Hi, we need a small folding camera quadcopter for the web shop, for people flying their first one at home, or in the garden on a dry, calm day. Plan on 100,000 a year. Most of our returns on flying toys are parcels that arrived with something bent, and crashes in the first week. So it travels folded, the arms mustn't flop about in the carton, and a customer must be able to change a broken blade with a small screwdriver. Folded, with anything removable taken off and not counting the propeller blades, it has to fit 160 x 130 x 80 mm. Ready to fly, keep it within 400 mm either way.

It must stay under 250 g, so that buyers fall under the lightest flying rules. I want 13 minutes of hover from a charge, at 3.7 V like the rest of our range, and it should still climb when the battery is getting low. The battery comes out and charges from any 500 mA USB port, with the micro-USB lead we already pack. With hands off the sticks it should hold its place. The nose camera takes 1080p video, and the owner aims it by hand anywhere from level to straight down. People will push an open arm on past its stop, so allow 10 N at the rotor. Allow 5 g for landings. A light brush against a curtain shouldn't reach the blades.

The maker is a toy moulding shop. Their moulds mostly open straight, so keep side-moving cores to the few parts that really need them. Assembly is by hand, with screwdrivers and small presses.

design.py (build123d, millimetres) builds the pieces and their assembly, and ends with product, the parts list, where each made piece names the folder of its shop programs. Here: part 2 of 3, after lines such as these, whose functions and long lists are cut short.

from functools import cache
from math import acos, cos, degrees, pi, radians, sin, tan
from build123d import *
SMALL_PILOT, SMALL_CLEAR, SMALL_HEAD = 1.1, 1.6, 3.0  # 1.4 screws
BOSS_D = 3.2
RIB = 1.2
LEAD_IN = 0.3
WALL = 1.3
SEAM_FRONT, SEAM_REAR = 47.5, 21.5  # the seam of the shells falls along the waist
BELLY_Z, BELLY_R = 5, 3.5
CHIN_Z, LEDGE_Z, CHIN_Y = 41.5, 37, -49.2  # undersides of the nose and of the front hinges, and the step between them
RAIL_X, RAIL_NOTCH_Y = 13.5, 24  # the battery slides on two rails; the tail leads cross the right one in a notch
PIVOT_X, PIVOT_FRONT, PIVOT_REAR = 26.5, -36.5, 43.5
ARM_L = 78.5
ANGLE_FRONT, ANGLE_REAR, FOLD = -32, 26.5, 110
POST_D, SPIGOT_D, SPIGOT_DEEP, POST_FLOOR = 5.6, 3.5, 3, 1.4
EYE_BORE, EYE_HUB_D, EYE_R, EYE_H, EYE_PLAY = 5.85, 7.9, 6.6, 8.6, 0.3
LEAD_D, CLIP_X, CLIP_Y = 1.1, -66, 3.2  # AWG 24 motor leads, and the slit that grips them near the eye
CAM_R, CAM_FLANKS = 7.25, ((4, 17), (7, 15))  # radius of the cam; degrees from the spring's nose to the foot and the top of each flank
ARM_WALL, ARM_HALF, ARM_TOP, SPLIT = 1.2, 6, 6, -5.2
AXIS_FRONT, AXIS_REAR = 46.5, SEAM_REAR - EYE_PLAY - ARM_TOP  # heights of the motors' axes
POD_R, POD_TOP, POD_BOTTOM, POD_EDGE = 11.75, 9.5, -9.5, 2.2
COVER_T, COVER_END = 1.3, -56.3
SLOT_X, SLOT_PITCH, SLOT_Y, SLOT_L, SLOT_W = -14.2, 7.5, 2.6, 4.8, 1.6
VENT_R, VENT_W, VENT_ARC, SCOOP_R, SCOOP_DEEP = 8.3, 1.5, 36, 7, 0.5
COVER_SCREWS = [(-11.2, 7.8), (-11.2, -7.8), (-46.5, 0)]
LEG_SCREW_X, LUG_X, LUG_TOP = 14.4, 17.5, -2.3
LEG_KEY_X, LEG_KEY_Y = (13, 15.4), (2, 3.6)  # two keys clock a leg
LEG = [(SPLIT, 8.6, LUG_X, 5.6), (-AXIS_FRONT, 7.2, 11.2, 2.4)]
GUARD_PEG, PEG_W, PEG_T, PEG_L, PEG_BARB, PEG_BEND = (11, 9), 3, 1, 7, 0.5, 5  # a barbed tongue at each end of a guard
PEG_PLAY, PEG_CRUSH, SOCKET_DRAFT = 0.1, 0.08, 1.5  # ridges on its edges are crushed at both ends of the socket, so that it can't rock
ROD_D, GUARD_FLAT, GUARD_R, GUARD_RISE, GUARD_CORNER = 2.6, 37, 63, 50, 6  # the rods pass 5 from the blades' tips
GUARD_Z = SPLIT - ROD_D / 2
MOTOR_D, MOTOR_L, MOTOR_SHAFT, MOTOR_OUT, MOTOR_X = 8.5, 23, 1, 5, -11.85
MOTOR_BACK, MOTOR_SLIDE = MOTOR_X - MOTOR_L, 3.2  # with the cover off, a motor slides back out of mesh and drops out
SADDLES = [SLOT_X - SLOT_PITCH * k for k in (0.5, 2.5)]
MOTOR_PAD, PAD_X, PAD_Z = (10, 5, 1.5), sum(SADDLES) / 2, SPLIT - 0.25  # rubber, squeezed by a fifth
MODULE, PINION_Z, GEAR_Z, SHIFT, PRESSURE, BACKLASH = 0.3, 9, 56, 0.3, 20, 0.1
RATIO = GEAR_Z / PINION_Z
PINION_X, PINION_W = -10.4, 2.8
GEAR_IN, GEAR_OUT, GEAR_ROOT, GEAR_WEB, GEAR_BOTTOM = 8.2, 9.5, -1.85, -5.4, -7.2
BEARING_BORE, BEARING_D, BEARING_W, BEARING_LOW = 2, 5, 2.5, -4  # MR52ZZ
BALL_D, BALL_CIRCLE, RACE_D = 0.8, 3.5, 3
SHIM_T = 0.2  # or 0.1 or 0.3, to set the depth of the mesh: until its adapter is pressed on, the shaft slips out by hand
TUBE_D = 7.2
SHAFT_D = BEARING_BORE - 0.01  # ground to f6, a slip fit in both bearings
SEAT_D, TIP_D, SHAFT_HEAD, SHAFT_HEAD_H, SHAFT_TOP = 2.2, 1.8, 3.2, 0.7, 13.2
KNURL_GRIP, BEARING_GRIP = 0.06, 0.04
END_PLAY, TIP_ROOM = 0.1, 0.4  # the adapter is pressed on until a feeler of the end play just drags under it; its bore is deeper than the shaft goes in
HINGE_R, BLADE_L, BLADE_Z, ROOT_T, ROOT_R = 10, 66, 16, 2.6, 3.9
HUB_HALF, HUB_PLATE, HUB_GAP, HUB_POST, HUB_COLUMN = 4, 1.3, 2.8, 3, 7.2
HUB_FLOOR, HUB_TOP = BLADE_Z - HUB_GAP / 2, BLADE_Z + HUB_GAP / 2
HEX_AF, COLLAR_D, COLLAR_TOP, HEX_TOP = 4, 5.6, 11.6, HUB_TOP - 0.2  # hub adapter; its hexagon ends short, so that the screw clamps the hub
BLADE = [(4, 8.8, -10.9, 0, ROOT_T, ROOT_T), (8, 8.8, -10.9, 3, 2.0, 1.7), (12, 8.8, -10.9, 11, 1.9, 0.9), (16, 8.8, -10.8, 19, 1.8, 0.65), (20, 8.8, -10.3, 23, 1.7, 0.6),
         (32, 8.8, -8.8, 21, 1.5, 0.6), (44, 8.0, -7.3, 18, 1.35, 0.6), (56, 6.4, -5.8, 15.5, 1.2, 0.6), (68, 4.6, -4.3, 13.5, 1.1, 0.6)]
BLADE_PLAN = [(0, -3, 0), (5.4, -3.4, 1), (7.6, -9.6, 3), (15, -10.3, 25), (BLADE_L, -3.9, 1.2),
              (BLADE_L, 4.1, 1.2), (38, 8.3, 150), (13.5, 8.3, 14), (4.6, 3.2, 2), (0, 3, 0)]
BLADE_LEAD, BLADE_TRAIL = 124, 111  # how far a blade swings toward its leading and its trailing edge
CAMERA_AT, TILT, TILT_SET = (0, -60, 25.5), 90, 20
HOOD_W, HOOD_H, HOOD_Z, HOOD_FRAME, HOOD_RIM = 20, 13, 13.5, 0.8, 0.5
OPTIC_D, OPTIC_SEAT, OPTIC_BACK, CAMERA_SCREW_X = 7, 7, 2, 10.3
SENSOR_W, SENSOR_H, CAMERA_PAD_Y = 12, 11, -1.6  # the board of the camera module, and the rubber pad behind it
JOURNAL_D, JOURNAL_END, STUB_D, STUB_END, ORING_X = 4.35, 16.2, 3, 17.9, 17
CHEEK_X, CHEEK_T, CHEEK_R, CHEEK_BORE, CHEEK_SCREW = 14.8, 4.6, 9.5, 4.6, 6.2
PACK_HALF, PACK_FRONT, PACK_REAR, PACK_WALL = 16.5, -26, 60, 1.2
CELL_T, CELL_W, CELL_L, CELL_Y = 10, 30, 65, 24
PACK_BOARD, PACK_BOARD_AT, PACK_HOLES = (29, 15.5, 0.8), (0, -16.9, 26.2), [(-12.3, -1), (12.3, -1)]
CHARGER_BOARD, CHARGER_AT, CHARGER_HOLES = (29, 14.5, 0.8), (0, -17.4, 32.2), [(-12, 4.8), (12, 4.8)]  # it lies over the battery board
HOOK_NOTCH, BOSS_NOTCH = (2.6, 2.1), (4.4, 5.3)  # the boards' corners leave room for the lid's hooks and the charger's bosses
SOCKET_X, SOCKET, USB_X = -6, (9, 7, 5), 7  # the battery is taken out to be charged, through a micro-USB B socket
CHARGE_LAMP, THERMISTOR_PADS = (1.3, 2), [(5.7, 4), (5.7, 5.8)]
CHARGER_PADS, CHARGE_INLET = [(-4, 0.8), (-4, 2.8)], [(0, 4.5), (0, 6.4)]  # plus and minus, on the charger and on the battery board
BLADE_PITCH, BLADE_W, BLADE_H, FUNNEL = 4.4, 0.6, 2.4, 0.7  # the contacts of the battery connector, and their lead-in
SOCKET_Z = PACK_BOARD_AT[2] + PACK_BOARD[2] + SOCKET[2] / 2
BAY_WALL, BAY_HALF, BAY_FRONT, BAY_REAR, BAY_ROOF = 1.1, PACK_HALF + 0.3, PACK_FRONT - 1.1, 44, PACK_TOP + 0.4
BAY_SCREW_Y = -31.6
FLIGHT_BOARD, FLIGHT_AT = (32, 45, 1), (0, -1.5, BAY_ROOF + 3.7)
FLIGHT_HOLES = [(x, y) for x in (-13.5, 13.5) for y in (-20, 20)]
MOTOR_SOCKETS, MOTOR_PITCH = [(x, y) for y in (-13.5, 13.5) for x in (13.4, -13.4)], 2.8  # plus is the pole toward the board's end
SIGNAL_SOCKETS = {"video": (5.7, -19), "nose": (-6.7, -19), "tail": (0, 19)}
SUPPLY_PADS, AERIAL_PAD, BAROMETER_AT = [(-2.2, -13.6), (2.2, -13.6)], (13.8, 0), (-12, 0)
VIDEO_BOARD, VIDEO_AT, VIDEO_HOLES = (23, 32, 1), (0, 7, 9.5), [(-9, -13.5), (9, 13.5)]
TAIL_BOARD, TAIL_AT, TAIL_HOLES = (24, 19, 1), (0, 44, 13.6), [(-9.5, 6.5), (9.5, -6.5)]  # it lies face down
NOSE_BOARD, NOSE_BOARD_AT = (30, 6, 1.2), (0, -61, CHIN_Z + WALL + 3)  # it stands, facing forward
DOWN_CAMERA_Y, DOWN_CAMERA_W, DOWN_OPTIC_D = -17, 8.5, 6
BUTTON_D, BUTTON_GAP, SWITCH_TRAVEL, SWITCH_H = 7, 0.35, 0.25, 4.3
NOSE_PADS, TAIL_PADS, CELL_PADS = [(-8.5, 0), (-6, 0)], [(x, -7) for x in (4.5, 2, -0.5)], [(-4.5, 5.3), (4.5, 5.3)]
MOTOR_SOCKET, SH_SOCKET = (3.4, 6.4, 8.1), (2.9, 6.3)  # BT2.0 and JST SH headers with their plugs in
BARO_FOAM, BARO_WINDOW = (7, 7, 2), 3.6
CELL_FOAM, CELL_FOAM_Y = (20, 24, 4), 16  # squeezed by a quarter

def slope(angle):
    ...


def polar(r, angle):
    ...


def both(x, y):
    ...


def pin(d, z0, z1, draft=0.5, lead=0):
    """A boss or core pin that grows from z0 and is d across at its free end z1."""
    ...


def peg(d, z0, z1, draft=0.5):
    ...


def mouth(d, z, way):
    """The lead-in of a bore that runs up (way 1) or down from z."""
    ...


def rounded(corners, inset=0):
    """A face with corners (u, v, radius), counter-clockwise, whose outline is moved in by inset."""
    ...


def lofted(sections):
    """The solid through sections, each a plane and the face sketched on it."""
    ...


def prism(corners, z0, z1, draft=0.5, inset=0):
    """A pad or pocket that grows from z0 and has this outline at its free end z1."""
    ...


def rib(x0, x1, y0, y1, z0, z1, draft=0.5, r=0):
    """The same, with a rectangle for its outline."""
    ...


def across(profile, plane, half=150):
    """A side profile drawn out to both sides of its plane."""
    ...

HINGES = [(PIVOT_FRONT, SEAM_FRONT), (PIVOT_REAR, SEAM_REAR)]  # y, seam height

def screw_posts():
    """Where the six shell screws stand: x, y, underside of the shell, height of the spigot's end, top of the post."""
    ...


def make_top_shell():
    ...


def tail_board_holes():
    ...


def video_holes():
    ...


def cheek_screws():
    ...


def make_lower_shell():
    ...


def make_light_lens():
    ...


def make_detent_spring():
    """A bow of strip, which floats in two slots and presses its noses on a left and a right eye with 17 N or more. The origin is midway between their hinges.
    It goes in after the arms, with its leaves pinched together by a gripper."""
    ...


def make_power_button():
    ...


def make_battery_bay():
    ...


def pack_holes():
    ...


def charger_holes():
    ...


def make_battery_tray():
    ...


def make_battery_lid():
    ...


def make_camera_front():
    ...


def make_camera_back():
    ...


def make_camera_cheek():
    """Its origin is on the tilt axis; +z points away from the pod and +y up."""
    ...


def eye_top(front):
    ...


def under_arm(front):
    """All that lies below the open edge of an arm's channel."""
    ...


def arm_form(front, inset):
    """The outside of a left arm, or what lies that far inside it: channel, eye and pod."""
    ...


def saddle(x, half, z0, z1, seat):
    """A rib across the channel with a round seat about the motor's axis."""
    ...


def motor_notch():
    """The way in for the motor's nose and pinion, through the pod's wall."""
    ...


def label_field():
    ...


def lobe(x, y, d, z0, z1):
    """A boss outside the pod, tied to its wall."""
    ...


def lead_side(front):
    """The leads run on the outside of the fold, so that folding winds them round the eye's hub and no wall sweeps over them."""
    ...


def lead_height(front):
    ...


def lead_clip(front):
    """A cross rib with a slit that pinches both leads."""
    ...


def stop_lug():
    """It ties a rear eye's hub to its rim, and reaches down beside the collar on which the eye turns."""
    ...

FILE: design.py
@cache
def left_arm(front):
    ceiling, root = ARM_TOP - ARM_WALL / 2, eye_top(front)
    inner = ARM_HALF - ARM_WALL / 2
    peg_x, peg_y = GUARD_PEG
    with BuildPart() as arm:
        add(arm_form(front, 0))
        add([lobe(x, y, 3.8, SPLIT - 1, 1) for x, y in COVER_SCREWS[:2]])
        for side in (1, -1):  # sockets of the guard
            add(rib(peg_x - PEG_W / 2 - RIB, peg_x + PEG_W / 2 + RIB, side * (5.2 if front else 6.6), side * (peg_y + PEG_T / 2 + RIB), SPLIT - 1, SPLIT + PEG_L, 1, 0.8))
        if front:  # the lug that carries the leg
            add(prism([(8, -LEG[0][3] - 0.5), (LUG_X, 0.6 - LEG[0][3], 1), (LUG_X, LEG[0][3] - 0.6, 1), (8, LEG[0][3] + 0.5)], SPLIT - 1, LUG_TOP, 1))
        add(arm_form(front, ARM_WALL), mode=Mode.SUBTRACT)
        with BuildPart(mode=Mode.PRIVATE) as bulkhead:  # the pod's wall goes on across the channel and stops the motor
            add(rib(MOTOR_X + 0.1, MOTOR_X + 1.3, -inner, inner, ceiling, SPLIT, 0.5))
            add(motor_notch(), mode=Mode.SUBTRACT)
        add(bulkhead.part)
        add([saddle(x, inner, ceiling, 0, MOTOR_D) for x in SADDLES])
        add(lead_clip(front))
        with Locations(COVER_SCREWS[2]):
            add(pin(BOSS_D, ceiling, SPLIT))
        if front:
            web = Pos(-ARM_L, 0) * Rot(0, 0, -42 * lead_side(front)) * rib(EYE_BORE / 2 + 0.5, 12, -RIB / 2, RIB / 2, root, root - EYE_H)
            add(web & arm_form(front, ARM_WALL / 2))  # ties the eye's hub to the wall that the leads leave free
        add(pin(TUBE_D, POD_TOP - 0.5, BEARING_LOW))  # bearing tube
        add(pin(2 * VENT_R, POD_TOP - 0.5, POD_TOP - ARM_WALL - 0.3, 5))  # the roof is thicker round it, under the scoops
        nose = 180 - (ANGLE_FRONT + FOLD if front else ANGLE_REAR)
        first, first_top = (nose + angle for angle in CAM_FLANKS[0])
        last, last_top = (nose + FOLD - angle for angle in CAM_FLANKS[1])
        with BuildSketch(Plane((-ARM_L, 0, root))):  # detent cam
            with BuildLine():
                Polyline(polar(CAM_R, last_top), polar(EYE_R, last), polar(EYE_R - 0.5, last))
                RadiusArc(polar(EYE_R - 0.5, last), polar(EYE_R - 0.5, first), EYE_R - 0.5)
                Polyline(polar(EYE_R - 0.5, first), polar(EYE_R, first), polar(CAM_R, first_top))
                RadiusArc(polar(CAM_R, first_top), polar(CAM_R, last_top), -CAM_R)
            make_face()
        extrude(amount=EYE_H, dir=(0, 0, -1), taper=-0.5)
        add(under_arm(front), mode=Mode.SUBTRACT)
        with Locations((-ARM_L, 0)):
            add(pin(EYE_HUB_D, root - 0.5, root - EYE_H))
            if not front:
                add(stop_lug())
            add([pin(EYE_BORE - 0.08, root - EYE_H - 1, root + 0.1), mouth(EYE_BORE, root - EYE_H, 1)], mode=Mode.SUBTRACT)
        add(pin(BEARING_D - 0.9, BEARING_LOW, POD_TOP), mode=Mode.SUBTRACT)
        for z, way in ((BEARING_LOW, 1), (POD_TOP, -1)):
            add([pin(BEARING_D - BEARING_GRIP, z - way, z + way * BEARING_W, 0), mouth(BEARING_D - BEARING_GRIP, z, way)], mode=Mode.SUBTRACT)
        with Locations(*COVER_SCREWS):
            add(pin(SMALL_PILOT - 0.04, SPLIT - 1, SPLIT + 4.6), mode=Mode.SUBTRACT)
        for side in (1, -1):
            add(rib(peg_x - PEG_W / 2 - PEG_PLAY, peg_x + PEG_W / 2 + PEG_PLAY, side * (peg_y - PEG_T / 2 - PEG_BARB - 0.15), side * (peg_y + PEG_T / 2 + 0.05),
                    SPLIT - 1, SPLIT + PEG_L + 0.1, SOCKET_DRAFT), mode=Mode.SUBTRACT)
        with BuildSketch(Plane.XY.offset(ARM_TOP + 0.01)):  # the motor's vents
            with Locations(*[(SLOT_X - k * SLOT_PITCH, y) for k in range(4) for y in (-SLOT_Y, SLOT_Y)]):
                SlotOverall(SLOT_L, SLOT_W)
        extrude(amount=-ARM_WALL - 0.02, mode=Mode.SUBTRACT)
        with BuildSketch(Plane.XY.offset(POD_TOP + 1)):  # the pod's vents
            for k in range(4):
                SlotArc(Edge.make_circle(VENT_R, start_angle=45 + 90 * k - VENT_ARC / 2 + 5, end_angle=45 + 90 * k + VENT_ARC / 2 - 5), VENT_W)
        extrude(amount=-3, mode=Mode.SUBTRACT)
        with BuildPart(mode=Mode.SUBTRACT):  # a scoop leads down to each
            with Locations((0, 0, POD_TOP + SCOOP_R - SCOOP_DEEP)), PolarLocations(VENT_R - VENT_W / 2, 4, 45):
                Sphere(SCOOP_R, rotation=(90, 0, 0))
            add(pin(2 * VENT_R, POD_TOP - 1, POD_TOP + 1, 0), mode=Mode.INTERSECT)
        if front:
            add(label_field(), mode=Mode.SUBTRACT)
            add([rib(*LEG_KEY_X, side * LEG_KEY_Y[0], side * LEG_KEY_Y[1], SPLIT + 0.5, SPLIT - ARM_WALL) for side in (1, -1)])
            with Locations((LEG_SCREW_X, 0)):
                add([pin(SMALL_CLEAR, SPLIT - 1, LUG_TOP, 0), pin(SMALL_HEAD, LUG_TOP + 1, SPLIT + COVER_T, 0)], mode=Mode.SUBTRACT)
    return arm.part


def mirrored(shape):
    with BuildPart() as other:
        add(shape)
        mirror(about=Plane.XZ, mode=Mode.REPLACE)
    return other.part


def make_front_left_arm():
    return left_arm(True)


def make_front_right_arm():
    return mirrored(left_arm(True))


def make_rear_left_arm():
    return left_arm(False)


def make_rear_right_arm():
    return mirrored(left_arm(False))


def gear_cup(inset):
    with BuildPart() as cup:
        add(pin(2 * (POD_R - inset - (SPLIT - POD_BOTTOM - inset) * slope(2)), SPLIT + inset, POD_BOTTOM + inset, 2))
        fillet(cup.faces().sort_by(Axis.Z)[0].edges(), 1.6 - inset)
    return cup.part


def make_arm_cover():
    under = SPLIT - COVER_T
    with BuildPart() as cover:
        add(gear_cup(0))
        add(rib(COVER_END, -8, 0.03 - ARM_HALF, ARM_HALF - 0.03, SPLIT, under, 1))
        add([lobe(x, y, 3.9, SPLIT, under) for x, y in COVER_SCREWS[:2]])
        add(gear_cup(ARM_WALL), mode=Mode.SUBTRACT)
        with Locations((PAD_X, 0)):  # seat of the motor's pad
            add(rib(-MOTOR_PAD[0] / 2 - 0.3, MOTOR_PAD[0] / 2 + 0.3, -MOTOR_PAD[1] / 2 - 0.3, MOTOR_PAD[1] / 2 + 0.3, SPLIT + 1, PAD_Z, r=1), mode=Mode.SUBTRACT)
        for y in (-1, 1):  # two lips locate it in the channel and stiffen it against the pad
            add(rib(COVER_SCREWS[2][0] - 1, MOTOR_X - 0.5, y * (ARM_HALF - 2 * ARM_WALL - 0.1), y * (ARM_HALF - ARM_WALL - 0.1), under + 0.5, SPLIT + 2.2))
        back = MOTOR_BACK - 0.1  # a ramped rib pushes the motor home and keeps it in mesh
        stop = [(back - RIB, under + 0.5), (back + 0.04, under + 0.5), (back, -2.2), (back - 0.5, -1.3), (back - RIB + 0.05, -1.3)]
        add(across(stop, Plane.XZ) & rib(back - 3, back + 3, 2 * ARM_WALL - ARM_HALF, ARM_HALF - 2 * ARM_WALL, under, 0))
        with Locations(*COVER_SCREWS):
            add(pin(SMALL_CLEAR, under - 1, SPLIT + 1, 0), mode=Mode.SUBTRACT)
    return cover.part


def leg_form(inset):
    """A tapering channel that is open toward the body."""
    sections = []
    for (z, inner, outer, half), way in zip(LEG, (-1, 1)):
        x0, x1, r = inner - 3 - inset, outer - inset, max(1.3 - inset, 0.3)
        wide, narrow = half - inset + 3 * slope(4), half - inset - (x1 - inner) * slope(4)
        sections.append((Plane.XY.offset(z + way * inset), rounded([(x0, -wide), (x1, -narrow, r), (x1, narrow, r), (x0, wide)])))
    return lofted(sections)


def behind_leg():
    """All that lies inboard of the leg's open edge, which steps round the gear cover."""
    edge = [(POD_R + 0.15, 20), (POD_R + 0.15, POD_BOTTOM - 0.05), (LEG[0][1], POD_BOTTOM - 0.15), (LEG[1][1], LEG[1][0]), (LEG[1][1], -80)]
    return across([*edge, (-40, -80), (-40, 20)], Plane.XZ)


def leg_pilot():
    return pin(SMALL_PILOT, SPLIT + 1, SPLIT - 4.6, 0).moved(Pos(LEG_SCREW_X, 0))


def leg_keyways():
    return [rib(POD_R - 2, LEG_KEY_X[1] + 0.2, side * (LEG_KEY_Y[0] - 0.1), side * (LEG_KEY_Y[1] + 0.1), SPLIT + 1, SPLIT - ARM_WALL - 0.2, 0) for side in (1, -1)]


def make_leg():
    with BuildPart() as inside:  # screw boss and cross ribs
        for x, width, depth in ((LEG_SCREW_X - 1.6, 3.1, 5.5), (LUG_X + 1, 3.3, 5.65)):
            with BuildSketch(Plane.YZ.offset(x)):
                with Locations((0, SPLIT - depth / 2)):
                    Rectangle(width, depth)
        loft(ruled=True)
        for z in (-20, -32):
            add(across([(9.5, z - RIB / 2), (LUG_X, z - RIB / 2 - 0.1), (LUG_X, z + RIB / 2 + 0.1), (9.5, z + RIB / 2)], Plane.XZ, 8))
        add(leg_form(ARM_WALL / 2), mode=Mode.INTERSECT)
    with BuildPart() as leg:
        add(leg_form(0))
        add(leg_form(ARM_WALL), mode=Mode.SUBTRACT)
        add(inside.part)
        add([behind_leg(), leg_pilot(), *leg_keyways()], mode=Mode.SUBTRACT)
    return leg.part


def guard_point(rise, ahead=0.0):
    """(x, z) on a guard's rod where it has turned up by rise degrees, and that far ahead on its tangent."""
    return (GUARD_FLAT + GUARD_R * sin(radians(rise)) + ahead * cos(radians(rise)),
            GUARD_Z + GUARD_R * (1 - cos(radians(rise))) + ahead * sin(radians(rise)))


def crush_ridges():
    """A sharp ridge on both edges of a tongue, with a lead-in at its tip and a swell at its root."""
    tight = PEG_W / 2 + PEG_PLAY + PEG_CRUSH
    root = tight + PEG_L * slope(SOCKET_DRAFT)
    sections = []
    for rise, crest in ((-0.2, root), (0.6, root - 0.01), (1.4, tight + 0.05), (PEG_L - 0.4, tight), (PEG_L + 1, PEG_W / 2 - 0.2)):
        half = [(crest - 0.45, -0.3), (crest, 0), (crest - 0.45, 0.3)]
        sections.append((Plane.XY.offset(SPLIT + rise), rounded([*half, *[(-u, -v) for u, v in half]])))
    return lofted(sections)


def make_guard():
    x, y = GUARD_PEG

    def at(rise, ahead, side):
        u, z = guard_point(rise, ahead)
        return u, side, z

    corner = GUARD_CORNER * 0.5 ** 0.5
    with BuildPart() as guard:
        with BuildLine() as path:
            for s in (1, -1):
                Line((x + PEG_W / 2 + 0.8, s * y, GUARD_Z), at(0, 0, s * y))
                ThreePointArc(*[at(rise, 0, s * y) for rise in (0, GUARD_RISE / 2, GUARD_RISE)])
                ThreePointArc(at(GUARD_RISE, 0, s * y), at(GUARD_RISE, corner, s * (y - GUARD_CORNER + corner)), at(GUARD_RISE, GUARD_CORNER, s * (y - GUARD_CORNER)))
            Line(at(GUARD_RISE, GUARD_CORNER, y - GUARD_CORNER), at(GUARD_RISE, GUARD_CORNER, GUARD_CORNER - y))
        with BuildSketch(Plane(path.wire() @ 0, z_dir=path.wire() % 0)):
            Circle(ROD_D / 2 - 0.03)
        sweep(path=path.wire())
        with BuildLine() as bar:  # the cross bar bows round the leg
            ThreePointArc((LUG_X - 0.3, y, GUARD_Z), (LUG_X + 2.5, 0, GUARD_Z), (LUG_X - 0.3, -y, GUARD_Z))
        with BuildSketch(Plane(bar.wire() @ 0, z_dir=bar.wire() % 0)):
            Circle(ROD_D / 2 - 0.2)
        sweep(path=bar.wire())
        outer, inner, catch, low = y + PEG_T / 2, y - PEG_T / 2, SPLIT + PEG_L, SPLIT - ROD_D
        # The barb's face is ramped, and draws the guard tight under the socket.
        tongue = [(inner - 0.1, low), (outer - 0.1, low), (outer, catch - 0.04), (outer + PEG_BARB, catch + 0.1), (outer + PEG_BARB, catch + 0.3), (outer - 0.05, catch + 1.5),
                  (inner + 0.2, catch + 1.5), (inner, catch - 0.5)]
        for s in (1, -1):
            add(rib(x - PEG_W / 2 - 0.5, x + PEG_W / 2 + 2, s * (y - ROD_D / 2 - 0.2), s * (outer - 0.2), low, SPLIT, 0))
            add(across([(s * u, z) for u, z in tongue], Plane.YZ) & rib(x - PEG_W / 2 + 0.05, x + PEG_W / 2 - 0.05, -20, 20, low, catch + 1.5))
            add(crush_ridges().moved(Pos(x, s * (y - 0.03))))
    return guard.part


# ---- Rotor drive


def involute(angle):
    return tan(angle) - angle


BASE_R = MODULE * PINION_Z / 2 * cos(radians(PRESSURE))


def half_tooth(r):
    """Half the angle that a pinion tooth fills at radius r, in radians."""
    return (pi / 2 + 2 * SHIFT * slope(PRESSURE)) / PINION_Z + involute(radians(PRESSURE)) - involute(acos(min(BASE_R / r, 1)))


def make_pinion():
    root, tip = MODULE * (PINION_Z / 2 + SHIFT - 1.25), MODULE * (PINION_Z / 2 + SHIFT + 0.85)
    radii = [BASE_R, (2 * BASE_R + tip) / 3, tip]
    with BuildPart() as pinion:
        with BuildSketch():
            with BuildLine():
                for k in range(PINION_Z):
                    middle, step = 360 * k / PINION_Z, 360 / PINION_Z
                    up, down = ([polar(r, middle + s * degrees(half_tooth(r))) for r in radii] for s in (-1, 1))
                    foot = degrees(half_tooth(BASE_R))
                    ThreePointArc(*up)
                    Line(up[-1], down[-1])
                    ThreePointArc(*down[::-1])
                    Polyline(down[0], polar(root, middle + foot), polar(root, middle + step - foot), polar(BASE_R, middle + step - foot))
            make_face()
            Circle((MOTOR_SHAFT - 0.03) / 2, mode=Mode.SUBTRACT)
        extrude(amount=PINION_W, dir=(0, 0, 1))
    return pinion.part


def crown_tooth():
    """At each radius the tooth is that of a rack, whose pressure angle grows outward."""
    sections = []
    for x, tip in ((GEAR_IN, -1.2), (GEAR_OUT, -1.28)):
        r = x / RATIO
        flank = tan(acos(BASE_R / r))
        half = (2 * pi * x / GEAR_Z - 2 * r * half_tooth(r) - BACKLASH) / 2
        rows = [(min(half - (z + r) * flank, pi * x / GEAR_Z - 0.04), z) for z in (GEAR_ROOT - 0.05, -1.68, tip)]
        sections.append((Plane.YZ.offset(x), rounded([(s * y, z) for s in (1, -1) for y, z in rows[::s]])))
    return lofted(sections)


def make_crown_gear():
    hub, web = BEARING_LOW - SHIM_T, GEAR_WEB - 1
    bore = (SEAT_D - KNURL_GRIP) / 2
    with BuildPart() as gear:
        with BuildSketch(Plane.XZ):
            Polygon((bore, GEAR_BOTTOM + LEAD_IN), (bore + LEAD_IN, GEAR_BOTTOM), (2.1, GEAR_BOTTOM), (2.2, web),
                    (GEAR_OUT + 0.05, web), (GEAR_OUT + 0.1, GEAR_ROOT), (GEAR_IN - 0.05, GEAR_ROOT),
                    (GEAR_IN - 0.1, GEAR_WEB), (2.2, GEAR_WEB), (2.1, hub - 0.3), (1.6, hub - 0.3), (1.5, hub), (bore, hub), align=None)
        revolve(axis=Axis.Z)
        with PolarLocations(0, GEAR_Z):
            add(crown_tooth())
        with PolarLocations(5.2, 6):
            add(pin(3, GEAR_BOTTOM, GEAR_ROOT, 0), mode=Mode.SUBTRACT)
    return gear.part


def shaft_profile(journal=SHAFT_D):
    """Radius and height from the head to the tip: head, knurled seat of the gear, journal, knurled tip."""
    head, seat = GEAR_BOTTOM - SHAFT_HEAD_H, BEARING_LOW - SHIM_T - 0.5
    return [(0, head), (SHAFT_HEAD / 2 - 0.2, head), (SHAFT_HEAD / 2, head + 0.2), (SHAFT_HEAD / 2, GEAR_BOTTOM), (SEAT_D / 2, GEAR_BOTTOM), (SEAT_D / 2, seat),
            (journal / 2, seat + 0.3), (journal / 2, POD_TOP - 0.2), (TIP_D / 2, POD_TOP + 0.1), (TIP_D / 2, SHAFT_TOP - 0.3), (TIP_D / 2 - 0.2, SHAFT_TOP), (0, SHAFT_TOP)]


def make_rotor_shaft():
    with BuildPart() as shaft:
        with BuildSketch(Plane.XZ):
            Polygon(*shaft_profile(), align=None)
        revolve(axis=Axis.Z)
    return shaft.part


def hexagon(flats):
    return [polar(flats / 2 / cos(pi / 6), 60 * k) for k in range(6)]


def make_hub_adapter():
    """It comes off with a fork under its collar and a pin through its screw hole, which loads no bearing."""
    with BuildPart() as adapter:
        add([pin(3, POD_TOP + 1, POD_TOP + END_PLAY, 0), pin(COLLAR_D, POD_TOP + 0.6, COLLAR_TOP, 0), prism(hexagon(HEX_AF - 0.1), COLLAR_TOP, HEX_TOP)])
        add([pin(TIP_D - KNURL_GRIP, POD_TOP, SHAFT_TOP + TIP_ROOM, 0), mouth(TIP_D - KNURL_GRIP, POD_TOP + END_PLAY, 1), pin(SMALL_PILOT, HUB_TOP + 1, SHAFT_TOP, 0)], mode=Mode.SUBTRACT)
    return adapter.part


# ---- Propeller


def hinges():
    return both(HINGE_R, 0)


def make_hub():
    under = HUB_FLOOR - HUB_PLATE
    with BuildPart() as hub:
        with BuildSketch(Plane.XY.offset(under)):
            SlotCenterToCenter(2 * HINGE_R, 2 * HUB_HALF)
        extrude(amount=HUB_PLATE)
        add([pin(HUB_COLUMN, under, HUB_TOP), pin(HUB_COLUMN - 0.6, under, COLLAR_TOP)])
        with Locations(*hinges()):
            add([peg(HUB_POST, under, HUB_TOP, 0), pin(HUB_POST + 0.4, under, under - 0.9, 8)])
            add(pin(SMALL_PILOT, HUB_TOP + 1, HUB_TOP - 4.3, 0), mode=Mode.SUBTRACT)
        add([prism(hexagon(HEX_AF), COLLAR_TOP - 1, HUB_TOP + 0.1), prism(hexagon(HEX_AF - 0.1), COLLAR_TOP - 0.1, COLLAR_TOP + LEAD_IN + 0.1, 45)], mode=Mode.SUBTRACT)
    return hub.part


def make_hub_cap():
    top = HUB_TOP + HUB_PLATE
    with BuildPart() as cap:
        with BuildSketch(Plane.XY.offset(HUB_TOP)):
            SlotCenterToCenter(2 * HINGE_R, 2 * HUB_HALF)
        extrude(amount=HUB_PLATE)
        fillet(cap.faces().sort_by(Axis.Z)[-1].edges(), 0.5)
        for y in (-1.9, 1.9):  # two ribs run from ring to ring
            add(rib(-HINGE_R, HINGE_R, y - 0.35, y + 0.35, top - 0.2, top + 0.5, 12))
        with Locations((0, 0), *hinges()):  # a ring round each screw head
            add(pin(SMALL_HEAD + 2, top - 0.2, top + 0.9, 12))
            add([pin(SMALL_HEAD, top + 2, top, 0), pin(SMALL_CLEAR, HUB_TOP - 1, top + 1, 0)], mode=Mode.SUBTRACT)
    return cap.part


def blade_plane(s, angle):
    return Plane((s, 0, 0), x_dir=(0, cos(radians(angle)), sin(radians(angle))), z_dir=(1, 0, 0))


def blade_sections(count=17):
    """The blade's rows at even steps, so that its skin doesn't bulge."""
    rows = []
    for k in range(count):
        s = BLADE[0][0] + (BLADE[-1][0] - BLADE[0][0]) * k / (count - 1)
        a, b = next(pair for pair in zip(BLADE, BLADE[1:]) if s <= pair[1][0] + 1e-6)
        rows.append([u + (v - u) * (s - a[0]) / (b[0] - a[0]) for u, v in zip(a, b)])
    return rows


def make_blade_b():
    """For a rotor that turns counter-clockwise. The origin is the middle of its eye; the leading edge is on +y."""
    with BuildPart() as blade:
        for s, lead, trail, angle, thick, edge in blade_sections():
            front, back = (v / cos(radians(angle)) for v in (lead, trail))
            with BuildSketch(blade_plane(s, angle)):
                with BuildLine():
                    Polyline((back, edge / 2), (back, -edge / 2), (front, -edge / 2), (front, edge / 2))
                    Bezier((front, edge / 2), (0.85 * front + 0.15 * back, edge / 2 + 1.7 * (thick - edge)),
                           (0.4 * front + 0.6 * back, edge / 2 + 0.9 * (thick - edge)), (back, edge / 2))
                make_face()
        loft()
        add(rib(-1, BLADE[0][0], BLADE[0][2], BLADE[0][1], -ROOT_T / 2, ROOT_T / 2, 0))
        with BuildSketch(Plane.XY.offset(-10)):
            add(rounded(BLADE_PLAN))
        extrude(amount=20, mode=Mode.INTERSECT)
        Cylinder(ROOT_R, ROOT_T)
        Cylinder(HUB_POST / 2 + 0.12, ROOT_T, mode=Mode.SUBTRACT)
    return blade.part


def make_blade_a():
    return mirrored(make_blade_b())


# ---- Circuit boards and pads


def bare_board(size, holes):
    with BuildPart() as board:
        with BuildSketch():
            RectangleRounded(size[0], size[1], 1)
            for at in holes:
                with Locations(at):
                    Circle(SMALL_CLEAR / 2, mode=Mode.SUBTRACT)
        extrude(amount=size[2])
    return board.part


def make_flight_board():
    return bare_board(FLIGHT_BOARD, FLIGHT_HOLES)


def make_nose_board():
    return bare_board(NOSE_BOARD, [])


def make_tail_board():
    return bare_board(TAIL_BOARD, TAIL_HOLES)


def notched_board(size, holes, rear_notch=None):
    w, h, (x, y) = size[0] / 2, size[1] / 2, HOOK_NOTCH
    rear = [(w, h - rear_notch[1], 1), (w - rear_notch[0], h - rear_notch[1], 1), (w - rear_notch[0], h, 1)] if rear_notch else [(w, h, 1)]
    half = [(w - x, -h, 0.5), (w - x, y - h, 1), (w, y - h, 1), *rear]
    with BuildPart() as board:
        with BuildSketch():
            add(rounded([*half, *[(-x, y, r) for x, y, r in half[::-1]]]))
            with Locations(*holes):
                Circle(SMALL_CLEAR / 2, mode=Mode.SUBTRACT)
        extrude(amount=size[2])
    return board.part


def make_battery_board():
    return notched_board(PACK_BOARD, PACK_HOLES, BOSS_NOTCH)


def make_charger_board():
    return notched_board(CHARGER_BOARD, CHARGER_HOLES)


def make_motor_pad():
    return bare_board(MOTOR_PAD, [])


def make_barometer_foam():
    """A frame round the sensor, which breathes through its open-cell walls; no adhesive comes near the vent."""
    with BuildPart() as frame:
        with BuildSketch():
            RectangleRounded(*BARO_FOAM[:2], 1)
            RectangleRounded(BARO_WINDOW, BARO_WINDOW, 0.5, mode=Mode.SUBTRACT)
        extrude(amount=BARO_FOAM[2])
    return frame.part


def make_barometer_cover():
    return bare_board(BARO_FOAM, [])


def make_cell_foam():
    return bare_board(CELL_FOAM, [])


# ---- Bought parts

STANDING = (Align.CENTER, Align.CENTER, Align.MIN)


def make_screw(d, length):
    """Pan-head tapping screw with a cross recess."""
    head, high = round(1.9 * d, 1), 0.83 * d
    with BuildPart() as screw:
        with BuildSketch(Plane.XZ):
            Polygon((0, -length), (0.15, -length), (d / 2, 0.8 * d - length), (d / 2, 0), (head / 2, 0), (head / 2, 0.58 * high), (0.35 * head, high), (0, high), align=None)
        revolve(axis=Axis.Z)
        with Locations((0, 0, high)):
            for turn in (0, 90):
                Box(0.55 * head, 0.13 * head, 1.1 * high, rotation=(0, 0, turn), mode=Mode.SUBTRACT)
    return screw.part


def make_ring(inside, outside, high):
    with BuildPart() as ring:
        Cylinder(outside / 2, high, align=STANDING)
        Cylinder(inside / 2, high, align=STANDING, mode=Mode.SUBTRACT)
    return ring.part


def make_bearing_ring(inner):
    """The balls run in a groove of each ring."""
    with BuildPart() as ring:
        add(make_ring(BEARING_BORE, RACE_D, BEARING_W) if inner else make_ring(RACE_D + 0.05, BEARING_D, BEARING_W))
        with Locations((0, 0, BEARING_W / 2)):
            Torus(BALL_CIRCLE / 2, BALL_D / 2 + (0 if inner else 0.02), mode=Mode.ADD if inner else Mode.SUBTRACT)
    return ring.part


def make_o_ring():
    with BuildPart() as ring:
        Torus(STUB_D / 2 + 0.5, 0.5)
    return ring.part


def make_motor_can():
    with BuildPart() as can:
        add(pin(MOTOR_D, 0, -MOTOR_L, 0))
        fillet(can.edges().group_by(Axis.Z)[-1], 0.4)
        add(pin(3, 0, 0.5, 0))  # front bearing
        add([pin(MOTOR_D - 1, -MOTOR_L, 0.4 - MOTOR_L, 0), pin(MOTOR_SHAFT + 0.06, 0.5, 2 - MOTOR_L, 0)], mode=Mode.SUBTRACT)
    return can.part


def make_motor_shaft():
    with BuildPart() as shaft:
        add(pin(MOTOR_SHAFT, 2.1 - MOTOR_L, MOTOR_OUT, 0))
        chamfer(shaft.edges().group_by(Axis.Z)[-1], 0.1)
    return shaft.part


def make_cell():
    floor, board = SEAM_REAR + PACK_WALL, PACK_BOARD_AT[2] + PACK_BOARD[2]
    with BuildPart() as cell:
        with Locations((0, CELL_Y, floor)):
            Box(CELL_W, CELL_L, CELL_T, align=STANDING)
        fillet(cell.edges().filter_by(Axis.Y), 2.5)
        for x, y in CELL_PADS:  # nickel tabs
            add(rib(x - 2, x + 2, PACK_BOARD_AT[1] + y - 1.2, CELL_Y, board, board + 0.2, 0))
    return cell.part

def make_battery_socket():
    with BuildPart() as socket:
        Box(*SOCKET, align=(Align.CENTER, Align.MIN, Align.CENTER))
        with Locations(*both(BLADE_PITCH / 2, 0)):
            Box(BLADE_W, 2 * SOCKET[1] - 2, BLADE_H + 0.4, mode=Mode.SUBTRACT)
        for x, _ in both(BLADE_PITCH / 2, 0):
            with Locations(Plane((x, 0, 0), x_dir=(1, 0, 0), z_dir=(0, 1, 0))):
                add(rib(-BLADE_W / 2, BLADE_W / 2, -BLADE_H / 2 - 0.2, BLADE_H / 2 + 0.2, -0.1, FUNNEL, 45), mode=Mode.SUBTRACT)
    return socket.part


def make_battery_plug():
    """The origin is on the face that the battery meets. Its neck sits in the bay's front wall."""
    wall = BAY_FRONT - PACK_FRONT
    with BuildPart() as plug:
        Box(SOCKET[0], 5.2, SOCKET[2], align=(Align.CENTER, Align.MAX, Align.CENTER))
        for y0, y1 in ((wall + 0.08, 0), (-5.2, wall - BAY_WALL - 0.2)):
            add(rib(-SOCKET[0] / 2 - 0.6, SOCKET[0] / 2 + 0.6, y0, y1, -3.5, 3.5, 0))
        with Locations(*both(BLADE_PITCH / 2, 0)):
            Box(BLADE_W, 6.2, BLADE_H, align=(Align.CENTER, Align.MIN, Align.CENTER))
        chamfer(plug.edges().group_by(Axis.Y)[-1], 0.2)
    return plug.part


def make_connector(width, depth, high):
    """A keyed header with its plug in."""
    with BuildPart() as connector:
        Box(width, depth, 0.8 * high, align=STANDING)
        Box(width - 0.6, depth - 0.6, high, align=STANDING)
    return connector.part


def make_switch_body():
    with BuildPart() as switch:
        Box(6, 6, 3.5, align=STANDING)
        with GridLocations(7, 4.5, 2, 2):
            Box(2, 0.7, 0.3, align=STANDING)
        add(pin(3.6, 3.5, 2.2, 0), mode=Mode.SUBTRACT)
    return switch.part


def make_switch_plunger():
    with BuildPart() as plunger:
        add(pin(3.5, 2.2 + SWITCH_TRAVEL, SWITCH_H, 0))
    return plunger.part


def make_nose_camera():
    with BuildPart() as camera:
        add([rib(-SENSOR_W / 2, SENSOR_W / 2, -SENSOR_H / 2, SENSOR_H / 2, OPTIC_BACK, OPTIC_BACK + 1, 0),
             rib(-4.5, 4.5, -4.25, 4.25, OPTIC_BACK + 1, OPTIC_SEAT, 0), pin(OPTIC_D, OPTIC_SEAT, HOOD_Z, 0)])
        add(pin(2.6, HOOD_Z + 0.1, HOOD_Z - 0.8, 50), mode=Mode.SUBTRACT)
    return camera.part


def make_down_camera():
    with BuildPart() as camera:
        Box(DOWN_CAMERA_W, DOWN_CAMERA_W, 4.2, align=STANDING)
        add(pin(DOWN_OPTIC_D, 0, 0.2 - WALL, 0))
    return camera.part


def make_video_module():
    top = VIDEO_BOARD[2]
    with BuildPart() as module:
        add(bare_board(VIDEO_BOARD, VIDEO_HOLES))
        add(rib(-8, 8, -6, 10, top, top + 2.2, 0))  # shield over processor and radio
        add([rib(-6, 3, -15, -12.5, top, top + 1.6, 0), rib(-6, 3, -11, -8.5, top, top + 1.6, 0), rib(4.5, 10.5, -13, -10, top, top + 3, 0)])  # sockets
    return module.part


# ---- The four corners


class Corner:
    """An arm and its rotor. hub: the angle at which the hub stands; swing: how far its two blades are turned from straight."""

    def __init__(self, number, name, side, front, hub, swing):
        self.number, self.name, self.side, self.front, self.swing = number, name, side, front, swing
        angle = ANGLE_FRONT if front else ANGLE_REAR
        heading = angle if side > 0 else 180 - angle
        self.pivot = Vector(side * PIVOT_X, PIVOT_FRONT if front else PIVOT_REAR, AXIS_FRONT if front else AXIS_REAR)
        self.out = Vector(polar(1, heading))
        self.centre = self.pivot + self.out * ARM_L
        self.arm = Pos(self.centre) * Rot(0, 0, heading)
        self.hub = Pos(self.centre) * Rot(0, 0, hub)
        self.motor = self.arm * Pos(MOTOR_X, 0, 0) * Rot(0, 90, 0)
        self.blades = [self.hub * Rot(0, 0, 180 * k) * Pos(HINGE_R, 0, BLADE_Z) * Rot(0, 0, turn) for k, turn in enumerate(swing)]
        self.turn = -side if front else side  # 1: counter-clockwise from above, type B
        self.fold = side if front else -side
        self.arm_copy = f"{name.capitalize()} arm-1"
        self.motor_copies = [f"{'Motor' if self.turn > 0 else 'Reverse motor'} {part}-{1 if front else 2}" for part in ("can", "shaft")]
        self.blade_copies = [f"Blade {'B' if self.turn > 0 else 'A'}-{k + (1 if front else 3)}" for k in (0, 1)]

    def copies(self, *names, each=1):
        return [f"{name}-{each * (self.number - 1) + k + 1}" for name in names for k in range(each)]

    def copy(self, name):
        return self.copies(name)[0]

    def point(self, x, y, z):
        return (self.arm * Pos(x, y * self.side, z)).position


CORNERS = [Corner(1, "front left", 1, True, 123, (-88, -93)), Corner(2, "front right", -1, True, 135, (-93, 50)),
           Corner(3, "rear left", 1, False, 93, (-103, 38)), Corner(4, "rear right", -1, False, 33, (-119, 40))]
STOWED = {"rear left": 145, "rear right": 225}  # how far a rear rotor is turned for folding
GUARD_OFF = 40
FLIP = Rot(0, 180, 0)
CAMERA = Pos(CAMERA_AT) * Rot(90 + TILT_SET, 0, 0)
BEHIND = (0, *polar(1, TILT_SET))
FLIGHT_TOP = Pos(FLIGHT_AT) * Pos(0, 0, FLIGHT_BOARD[2])
TAIL_PLACE = Pos(TAIL_AT) * FLIP
NOSE_PLACE = Pos(NOSE_BOARD_AT) * Rot(90, 0, 0)
SIGNAL_WAYS = {"video": 4, "nose": 2, "tail": 3}


def on(place, x, y, z=0.0):
    return (place * Pos(x, y, z)).position


def lead(d, finish, points, first, last):
    """A cable through (body, point) pairs, which leaves along first and arrives along last."""
    spots = [Vector(p) for _, p in points]
    ways = [Vector(first), *[(b - a).normalized() + (c - b).normalized() for a, b, c in zip(spots, spots[1:], spots[2:])], Vector(last)]
    return {"d": d, "finish": finish, "through": [[body, [round(v, 2) for v in p], [round(v, 3) for v in w.normalized()]] for (body, _), p, w in zip(points, spots, ways)]}


UP, DOWN = (0, 0, 1), (0, 0, -1)


def motor_leads(c):
    """Along the channel, through the clip, past the hub of the eye and out under its rim; then a slack bight of 12, of which the fold takes 9, and up to the flight board."""
    leads, hand, x, y = [], lead_side(c.front), *MOTOR_SOCKETS[c.number - 1]
    for k, colour in zip((1, -1), ("red", "blue") if c.turn > 0 else ("white", "black")):  # plus, minus
        apart = k * LEAD_D / 2
        low, pole = lead_height(c.front) + apart, on(FLIGHT_TOP, x, y + k * hand * MOTOR_PITCH / 2, MOTOR_SOCKET[2])
        in_arm = [(MOTOR_BACK + 0.4, 0, 0.8 + 1.2 * k), (-40, 1.2 * hand, 0.2 + 0.8 * k), (COVER_SCREWS[2][0], CLIP_Y * hand, apart - 1), (-57, CLIP_Y * hand, (-4 if c.front else -1) + 1.1 * apart),
                  (CLIP_X + 1.5, CLIP_Y * hand, low), (CLIP_X - 1.5, CLIP_Y * hand, low), (4 - ARM_L, 3.9 * hand, low), (1 - ARM_L, 4.5 * hand, low)]
        z, w = c.pivot.Z + low, 0.65 * k
        if c.front:
            in_body = [(22, -39.2, z), (18, -38, z - 0.8), (15 - w, -38.3, 35), (14.4 - w, -34.6, 31.4), (14.2 - w, -30.8, 35.2), (14 - w, -29.5, 45),
                       (13.8 - w, -24.5, 52.3), (abs(x) - w / 2, pole.Y - 3.6, 54.1)]
        else:
            in_body = [(22.2, 46.6, z), (18, 44.6, z - 0.5), (16.2, 39.5, 10.3 + w), (17.8, 33.6 + w, 10.2 + w), (19.7, 31.6 + w, 15.5), (19.6, 30.5 + w, 24), (18.9, 27.5 + w, 37),
                       (17.6, 24.5 + w, 46), (15 - w, 20 + w, 52.6), (abs(x) - w / 2, pole.Y + 3.6, 54.1)]
        points = [(f"{c.name} arm", c.point(*p)) for p in in_arm] + [("frame", (c.side * u, v, h)) for u, v, h in in_body] + [("frame", pole)]
        leads.append(lead(LEAD_D, f"{colour} pvc", points, -c.out, DOWN))
    return leads


def body_leads():
    def fixed(d, colour, points, first, last):
        return lead(d, f"{colour} pvc", [("frame", p) for p in points], first, last)

    video, nose, tail = (on(FLIGHT_TOP, *SIGNAL_SOCKETS[name], SH_SOCKET[1]) for name in ("video", "nose", "tail"))
    module, leads = Pos(VIDEO_AT) * Pos(0, 0, VIDEO_BOARD[2]), []
    for k, colour, pad in zip((-1, 1), ("red", "black"), SUPPLY_PADS):
        x, end = SOCKET_X + k * BLADE_PITCH / 2, on(FLIGHT_TOP, *pad)
        leads.append(fixed(1.8, colour, [(x, PACK_FRONT - 5.2, SOCKET_Z), (x + 1, -38.5, 36.5), (end.X - 1.5, -33.5, 47), (end.X, -22.5, 50.6), end], (0, -1, 0), DOWN))
    for k, colour in zip((-1.5, -0.5, 0.5, 1.5), ("red", "black", "yellow", "white")):
        x = video.X + k
        way = [(x, -24, 52), (x, -33, 44), (x, -35, 28), (x + 1, -28, 18.5), (x + 1.5, -9, 17.5)]
        leads.append(fixed(0.6, colour, [video + (k, 0, 0), *way, on(module, 7.5 + k, -11.5, 3)], UP, DOWN))
    for k, colour, pad in zip((-0.5, 0.5), ("red", "black"), NOSE_PADS):
        end = on(NOSE_PLACE, *pad)
        leads.append(fixed(0.6, colour, [nose + (k, 0, 0), (nose.X + k, -24.5, 52.4), (nose.X + k, -38, 51.8), (end.X, -52, 49), end], UP, (0, -1, 0)))
    for k, colour, pad in zip((-1, 0, 1), ("green", "black", "red"), TAIL_PADS):
        end = on(TAIL_PLACE, *pad)
        way = [(-3 + k, 13, 52.6), (-12, 3 - 0.8 * k, 51.5), (-19.2, 2 - 0.8 * k, 43.5), (-19.5, 2 - 0.8 * k, 28), (-17.5, 8, 17.5 + 0.8 * k), (-16.5, 19.5, 14.5 + 0.8 * k),
               (-RAIL_X, RAIL_NOTCH_Y, 14.5 + 0.8 * k), (-8, 24.2, 14.5 + 0.8 * k), (end.X, 29.5, 15), (end.X, 34.4, 16.6)]
        leads.append(fixed(0.6, colour, [tail + (k, 0, 0), *way, end], UP, DOWN))
    flat = [("camera", on(CAMERA, 0, 2.4, OPTIC_BACK)), ("camera", on(CAMERA, 0, 2.4, -9)),
            *[("frame", (0, y, z)) for y, z in ((-50.2, 34.6), (-53.6, 38.6), (-56, 43.5), (-53.5, 47.8), (-47.5, 48.3), (-43, 39), (-38, 24), (-26, 14.5))],
            ("frame", on(module, 0, -9.7, 1.6))]
    leads.append(lead(0.3, "amber polyimide", flat, BEHIND, (0, 1, -1)))
    flat = [("frame", p) for p in ((-1.5, DOWN_CAMERA_Y + 2, BELLY_Z + WALL + 4.2), (-1.5, -12, 11.6), on(module, -1.5, -15, 0.9))]
    leads.append(lead(0.3, "amber polyimide", flat, (0, 1, 0.8), (0, 1, 0)))
    aerial = on(FLIGHT_TOP, *AERIAL_PAD)
    leads.append(fixed(0.6, "white", [aerial, aerial + (-2, 1, 7), aerial + (-8, 9, 11), aerial + (-9, 22, 11)], UP, (0, 1, 0)))
    leads.append(fixed(0.8, "grey", [on(module, 4, 13), on(module, 4, 17, 4), on(module, 4, 28, 5), on(module, 4, 42, 6)], UP, (0, 1, 0)))
    for drop, pad in zip((4, 2.4), THERMISTOR_PADS):
        end = on(Pos(CHARGER_AT), *pad)
        leads.append(lead(0.4, "black pvc", [("battery", (end.X, CELL_Y - CELL_L / 2, end.Z - drop)), ("battery", end)], (0, -1, 0), UP))
    for colour, inlet, pad in zip(("red", "black"), CHARGE_INLET, CHARGER_PADS):
        start, end = on(Pos(PACK_BOARD_AT), *inlet, PACK_BOARD[2]), on(Pos(CHARGER_AT), *pad)
        leads.append(lead(0.7, f"{colour} pvc", [("battery", start), ("battery", (start + end) / 2), ("battery", end)], UP, UP))
    return leads


def many(name, count):
    return [f"{name}-{k + 1}" for k in range(count)]


def put(copies, way=None, travel=None):
    copies = [copies] if isinstance(copies, str) else copies
    return {"put": copies, "from": list(way), "travel": travel} if way else {"put": copies}


def group(name, *steps):
    return {"group": name, "steps": list(steps)}


def arm_steps(c):
    outer, inner = c.copies("Bearing outer ring", each=2), c.copies("Bearing inner ring", each=2)
    leg = [put(c.copy("Leg"), DOWN, 10), put(c.copy("Leg screw"), UP, 20)] if c.front else []
    return [
        group(f"{c.name} motor", put(c.motor_copies), put(c.copy("Pinion"), tuple(c.out), 8)),
        group(f"{c.name} cover", put(c.copy("Arm cover")), put(c.copy("Motor pad"), UP, 6)),
        group(f"{c.name} shaft", put(c.copy("Rotor shaft")), put(c.copy("Crown gear"), UP, 25), put(c.copy("Thrust shim"), UP, 20)),
        group(f"{c.name} arm", put(c.arm_copy), put([outer[0], inner[0]], DOWN, 10), put([outer[1], inner[1]], UP, 6), put(f"@{c.name} shaft", DOWN, 28),
              {"put": [f"@{c.name} motor"], "path": [-c.out * MOTOR_SLIDE, [0, 0, -18]]}, put(c.copy("Hub adapter"), UP, 8),
              put(f"@{c.name} cover", DOWN, 12), put(c.copies("Cover screw", each=3), DOWN, 12), *leg),
        put(f"@{c.name} arm", UP, 60),
    ]


def propeller_steps(c):
    return [
        group(f"{c.name} propeller", put(c.copy("Hub")), put(c.blade_copies, UP, 10), put(c.copy("Hub cap"), UP, 10), put(c.copies("Blade screw", each=2), UP, 10)),
        put(f"@{c.name} propeller", UP, 15), put(c.copy("Hub screw"), UP, 10),
    ]


def corner_bodies(c):
    leg = c.copies("Leg", "Leg screw") if c.front else []
    return {
        f"{c.name} arm": [c.arm_copy, c.motor_copies[0], *c.copies("Arm cover", "Motor pad"), *c.copies("Cover screw", each=3), *c.copies("Bearing outer ring", each=2), *leg],
        f"{c.name} motor": [c.motor_copies[1], c.copy("Pinion")],
        f"{c.name} rotor": c.copies("Rotor shaft", "Crown gear", "Thrust shim", "Hub adapter", "Hub", "Hub cap", "Hub screw") + c.copies("Bearing inner ring", "Blade screw", each=2),
        f"{c.name} blade 1": c.blade_copies[:1],
        f"{c.name} blade 2": c.blade_copies[1:],
        f"{c.name} guard": c.copies("Guard"),
    }


def corner_joins(c):
    return [[c.copy("Pinion"), c.motor_copies[1], "press"], [c.copy("Crown gear"), c.copy("Rotor shaft"), "press"], [c.copy("Hub adapter"), c.copy("Rotor shaft"), "press"],
            *[[ring, c.arm_copy, "press"] for ring in c.copies("Bearing outer ring", each=2)],
            [c.copy("Motor pad"), c.copy("Arm cover"), "glue"],  # by its own adhesive
            [c.copy("Motor connector"), "Flight board-1", "solder"]]  # only the header is soldered; the plug pulls out of it


def blade_range(c, k):
    low, high = (-BLADE_TRAIL, BLADE_LEAD) if c.turn > 0 else (-BLADE_LEAD, BLADE_TRAIL)
    return [low - c.swing[k], high - c.swing[k]]


def blades_open(c):
    return {f"{c.name} blade {k + 1}": -c.swing[k] for k in (0, 1)}


def corner_joints(c):
    arm, rotor = f"{c.name} arm", f"{c.name} rotor"
    return [
        {"name": f"{c.name} fold", "type": "hinge", "on": "frame", "moves": arm, "at": c.pivot, "axis": [0, 0, c.fold], "range": [0, FOLD],
         "holds_by": [f"Detent spring-{1 if c.front else 2}", c.arm_copy], "after": before_folding(c), "lifted": True},
        {"name": f"{c.name} motor", "type": "hinge", "on": arm, "moves": f"{c.name} motor", "at": c.motor.position, "axis": c.out},
        {"name": rotor, "type": "hinge", "on": arm, "moves": rotor, "at": c.centre, "axis": [0, 0, c.turn]},
        *[{"name": f"{c.name} blade {k + 1}", "type": "hinge", "on": rotor, "moves": f"{c.name} blade {k + 1}", "at": c.blades[k].position, "axis": UP,
           "range": blade_range(c, k), "after": {f"{c.name} blade {2 - k}": -c.swing[1 - k]}, "holds_by": "load"} for k in (0, 1)],
        {"name": f"{c.name} guard", "type": "slide", "on": arm, "moves": f"{c.name} guard", "at": c.point(*GUARD_PEG, SPLIT), "axis": DOWN, "range": [0, GUARD_OFF],
         "comes_out": True, "lifted": True, "holds_by": [c.copy("Guard"), c.arm_copy], "after": {limb["name"]: PEG_BEND for limb in guard_tongues(c)}},
    ]


def guard_tongues(c):
    """Two fingers squeeze the barbs together."""
    x, y = GUARD_PEG
    return [{"name": f"{c.name} tongue {k + 1}", "of": c.copy("Guard"), "box": [[x - PEG_W, s * y - 2, SPLIT + 0.1], [x + PEG_W, s * y + 2, SPLIT + PEG_L + 2]],
             "at": on(c.arm, x, s * y, SPLIT), "axis": c.out * s, "range": [0, PEG_BEND]} for k, s in enumerate((1, -1))]


def before_folding(c):
    """The rear guard comes off and the rear rotor is turned so that its blades point away from the body once folded; the rear arm folds before the front one."""
    rear = CORNERS[2 if c.side > 0 else 3]
    first = {f"{rear.name} guard": GUARD_OFF, f"{rear.name} rotor": STOWED[rear.name]}
    return {**first, f"{rear.name} fold": FOLD} if c.front else first


def corner_stops(c):
    return [*[{"joint": f"{c.name} fold", "at": at, "between": [c.arm_copy, "Lower shell-1"]} for at in (0, FOLD)],
            *[{"joint": f"{c.name} blade {k + 1}", "at": at, "between": [c.blade_copies[k], c.copy(name)]}
              for k in (0, 1) for at, name in zip(blade_range(c, k), ("Hub", "Hub cap")[::c.turn])],
            {"joint": f"{c.name} guard", "at": 0, "between": [c.copy("Guard"), c.arm_copy]}]


def moulded(folder, material="ABS", finish="#34373a plastic", **more):
    return {"folder": folder, "material": material, "finish": finish, **more}


def bought(name, material, finish, grams):
    return {"bought": name, "material": material, "finish": finish, "grams": grams}


def tapping(size):
    return {"bought": f"TAPPING {size}", "finish": "blackened steel"}


if __name__ == "__main__":
    screw_4, screw_5, screw_big = make_screw(1.4, 4), make_screw(1.4, 5), make_screw(1.7, 6)
    cover, leg, guard, spring, cheek, o_ring = make_arm_cover(), make_leg(), make_guard(), make_detent_spring(), make_camera_cheek(), make_o_ring()
    can, armature, pinion, gear, shaft = make_motor_can(), make_motor_shaft(), make_pinion(), make_crown_gear(), make_rotor_shaft()
    outer_ring, inner_ring, shim = make_bearing_ring(False), make_bearing_ring(True), make_ring(BEARING_BORE + 0.05, RACE_D, SHIM_T)
    pad, adapter, hub, cap, blade_a, blade_b = make_motor_pad(), make_hub_adapter(), make_hub(), make_hub_cap(), make_blade_a(), make_blade_b()
    motor_connector = make_connector(*MOTOR_SOCKET)
    signal = {name: FLIGHT_TOP * Pos(at) * make_connector(SIGNAL_WAYS[name] + 2, *SH_SOCKET) for name, at in SIGNAL_SOCKETS.items()}
    bearings = [c.arm * Pos(0, 0, z) for c in CORNERS for z in (BEARING_LOW, POD_TOP - BEARING_W)]
    cheeks = [Plane(Vector(CAMERA_AT) + (s * CHEEK_X, 0, 0), x_dir=(0, s, 0), z_dir=(s, 0, 0)).location for s in (1, -1)]
    switch = TAIL_PLACE * Pos(0, 0, TAIL_BOARD[2])
    assembly = Compound(children=[
        Location() * make_lower_shell(),  # Lower shell-1
        Location() * make_top_shell(),  # Top shell-1
        Location() * make_light_lens(),  # Light lens-1
        *[Pos(x, y, end - POST_FLOOR) * FLIP * screw_big for x, y, _, end, _ in screw_posts()],  # Shell screw
        *[Pos(0, y, seam - EYE_PLAY) * spring for y, seam in HINGES],  # Detent spring
        CORNERS[0].arm * make_front_left_arm(),  # Front left arm-1
        CORNERS[1].arm * make_front_right_arm(),  # Front right arm-1
        CORNERS[2].arm * make_rear_left_arm(),  # Rear left arm-1
        CORNERS[3].arm * make_rear_right_arm(),  # Rear right arm-1
        *[c.arm * cover for c in CORNERS],  # Arm cover
        *[c.arm * Pos(PAD_X, 0, PAD_Z) * pad for c in CORNERS],  # Motor pad
        *[c.arm * Pos(x, y, SPLIT - COVER_T) * FLIP * screw_5 for c in CORNERS for x, y in COVER_SCREWS],  # Cover screw
        *[c.arm * leg for c in CORNERS[:2]],  # Leg
        *[c.arm * Pos(LEG_SCREW_X, 0, SPLIT + COVER_T) * screw_5 for c in CORNERS[:2]],  # Leg screw
        *[c.arm * guard for c in CORNERS],  # Guard
        *[c.motor * can for c in CORNERS if c.turn > 0],  # Motor can
        *[c.motor * armature for c in CORNERS if c.turn > 0],  # Motor shaft
        *[c.motor * can for c in CORNERS if c.turn < 0],  # Reverse motor can
        *[c.motor * armature for c in CORNERS if c.turn < 0],  # Reverse motor shaft
        *[c.motor * Pos(0, 0, PINION_X - MOTOR_X) * pinion for c in CORNERS],  # Pinion
        *[c.arm * Rot(0, 0, 180 / GEAR_Z) * gear for c in CORNERS],  # Crown gear
        *[c.arm * shaft for c in CORNERS],  # Rotor shaft
        *[c.arm * Pos(0, 0, BEARING_LOW - SHIM_T) * shim for c in CORNERS],  # Thrust shim
        *[place * outer_ring for place in bearings],  # Bearing outer ring
        *[place * inner_ring for place in bearings],  # Bearing inner ring
        *[c.hub * adapter for c in CORNERS],  # Hub adapter
        *[c.hub * hub for c in CORNERS],  # Hub
        *[c.hub * cap for c in CORNERS],  # Hub cap
        *[c.hub * Pos(0, 0, HUB_TOP + HUB_PLATE) * screw_5 for c in CORNERS],  # Hub screw
        *[c.hub * Pos(x, y, HUB_TOP + HUB_PLATE) * screw_5 for c in CORNERS for x, y in hinges()],  # Blade screw
        *[place * blade_a for c in CORNERS if c.turn < 0 for place in c.blades],  # Blade A
        *[place * blade_b for c in CORNERS if c.turn > 0 for place in c.blades],  # Blade B
        CAMERA * make_camera_front(),  # Camera front-1
        CAMERA * make_camera_back(),  # Camera back-1
        CAMERA * make_nose_camera(),  # Nose camera-1
        CAMERA * Pos(0, CAMERA_PAD_Y, OPTIC_BACK - MOTOR_PAD[2]) * pad,  # Camera pad-1
        *[CAMERA * Pos(x, y, -POST_FLOOR) * FLIP * screw_5 for x, y in both(CAMERA_SCREW_X, 0)],  # Camera screw
        *[CAMERA * Pos(x, y) * Rot(0, 90, 0) * o_ring for x, y in both(ORING_X, 0)],  # Friction ring
        *[place * cheek for place in cheeks],  # Camera cheek
        *[Pos(x, y, CHIN_Z + WALL) * screw_5 for x, y in cheek_screws()],  # Cheek screw
        NOSE_PLACE * make_nose_board(),  # Nose board-1
        Pos(0, DOWN_CAMERA_Y, BELLY_Z + WALL) * make_down_camera(),  # Downward camera-1
        Pos(VIDEO_AT) * make_video_module(),  # Video module-1
        *[Pos(x, y, VIDEO_AT[2] + VIDEO_BOARD[2]) * screw_4 for x, y in video_holes()],  # Video screw
        Pos(TAIL_AT[:2]) * make_power_button(),  # Power button-1
        TAIL_PLACE * make_tail_board(),  # Tail board-1
        switch * make_switch_body(),  # Switch body-1
        switch * make_switch_plunger(),  # Switch plunger-1
        *[Pos(x, y, TAIL_AT[2]) * screw_4 for x, y in tail_board_holes()],  # Tail screw
        Location() * make_battery_bay(),  # Battery bay-1
        Pos(SOCKET_X, PACK_FRONT, SOCKET_Z) * make_battery_plug(),  # Battery plug-1
        *[Pos(x, y, SEAM_REAR + 0.1 + WALL) * screw_5 for x, y in both(RAIL_X, BAY_SCREW_Y)],  # Bay screw
        Pos(FLIGHT_AT) * make_flight_board(),  # Flight board-1
        *[FLIGHT_TOP * Pos(at) * screw_4 for at in FLIGHT_HOLES],  # Flight board screw
        *[FLIGHT_TOP * Pos(at) * motor_connector for at in MOTOR_SOCKETS],  # Motor connector
        signal["video"],  # Video connector-1
        signal["nose"],  # Nose connector-1
        signal["tail"],  # Tail connector-1
        FLIGHT_TOP * Pos(BAROMETER_AT) * make_barometer_foam(),  # Barometer foam-1
        FLIGHT_TOP * Pos(*BAROMETER_AT, BARO_FOAM[2]) * make_barometer_cover(),  # Barometer cover-1
        Location() * make_battery_tray(),  # Battery tray-1
        Location() * make_battery_lid(),  # Battery lid-1
        Location() * make_cell(),  # Cell-1
        Pos(0, CELL_FOAM_Y, SEAM_REAR + PACK_WALL + CELL_T) * make_cell_foam(),  # Cell foam-1
        Pos(PACK_BOARD_AT) * make_battery_board(),  # Battery board-1
        Pos(SOCKET_X, PACK_FRONT + PACK_WALL + 0.2, SOCKET_Z) * make_battery_socket(),  # Battery socket-1
        *[Pos(x, y, PACK_BOARD_AT[2] + PACK_BOARD[2]) * screw_4 for x, y in pack_holes()],  # Battery screw
        Pos(CHARGER_AT) * make_charger_board(),  # Charger board-1
        *[Pos(x, y, CHARGER_AT[2] + CHARGER_BOARD[2]) * screw_4 for x, y in charger_holes()],  # Charger screw
    ])

    BLACK = "#141414 plastic"
    MOTOR = "coreless motor 8.5 x 23, shaft 1 with knurled end, 3.7 V, 54000 rpm"
    CW, CCW = f"{MOTOR}, clockwise, red and blue AWG 24 leads", f"{MOTOR}, counter-clockwise, white and black AWG 24 leads"
    BEARING = "ball bearing MR52ZZ 2 x 5 x 2.5"
    SWITCH = "tactile switch 6 x 6 x 4.3, surface mount, 1.6 N"
    product = {
        "name": "Folding camera quadcopter",
        "yearly": 100000,
        "pieces": {
            "Lower shell": moulded("lower_shell"),
            "Top shell": moulded("top_shell"),
            "Light lens": moulded("light_lens", "PC", "#c4c8cc plastic"),
            "Detent spring": {"folder": "detent_spring", "material": "spring steel", "finish": "blackened steel", "flexible": True},
            "Front left arm": moulded("front_left_arm"),
            "Front right arm": moulded("front_right_arm"),
            "Rear left arm": moulded("rear_left_arm"),
            "Rear right arm": moulded("rear_right_arm"),
            "Arm cover": moulded("arm_cover"),
            "Leg": moulded("leg"),
            "Guard": moulded("guard", "PP", BLACK),
            "Pinion": moulded("pinion", "PA6", "white plastic"),
            "Crown gear": moulded("crown_gear", "acetal (POM)", "white plastic"),
            "Rotor shaft": {"folder": "rotor_shaft", "material": "stainless steel 304", "finish": "stainless steel"},
            "Hub adapter": moulded("hub_adapter", "acetal (POM)", BLACK),
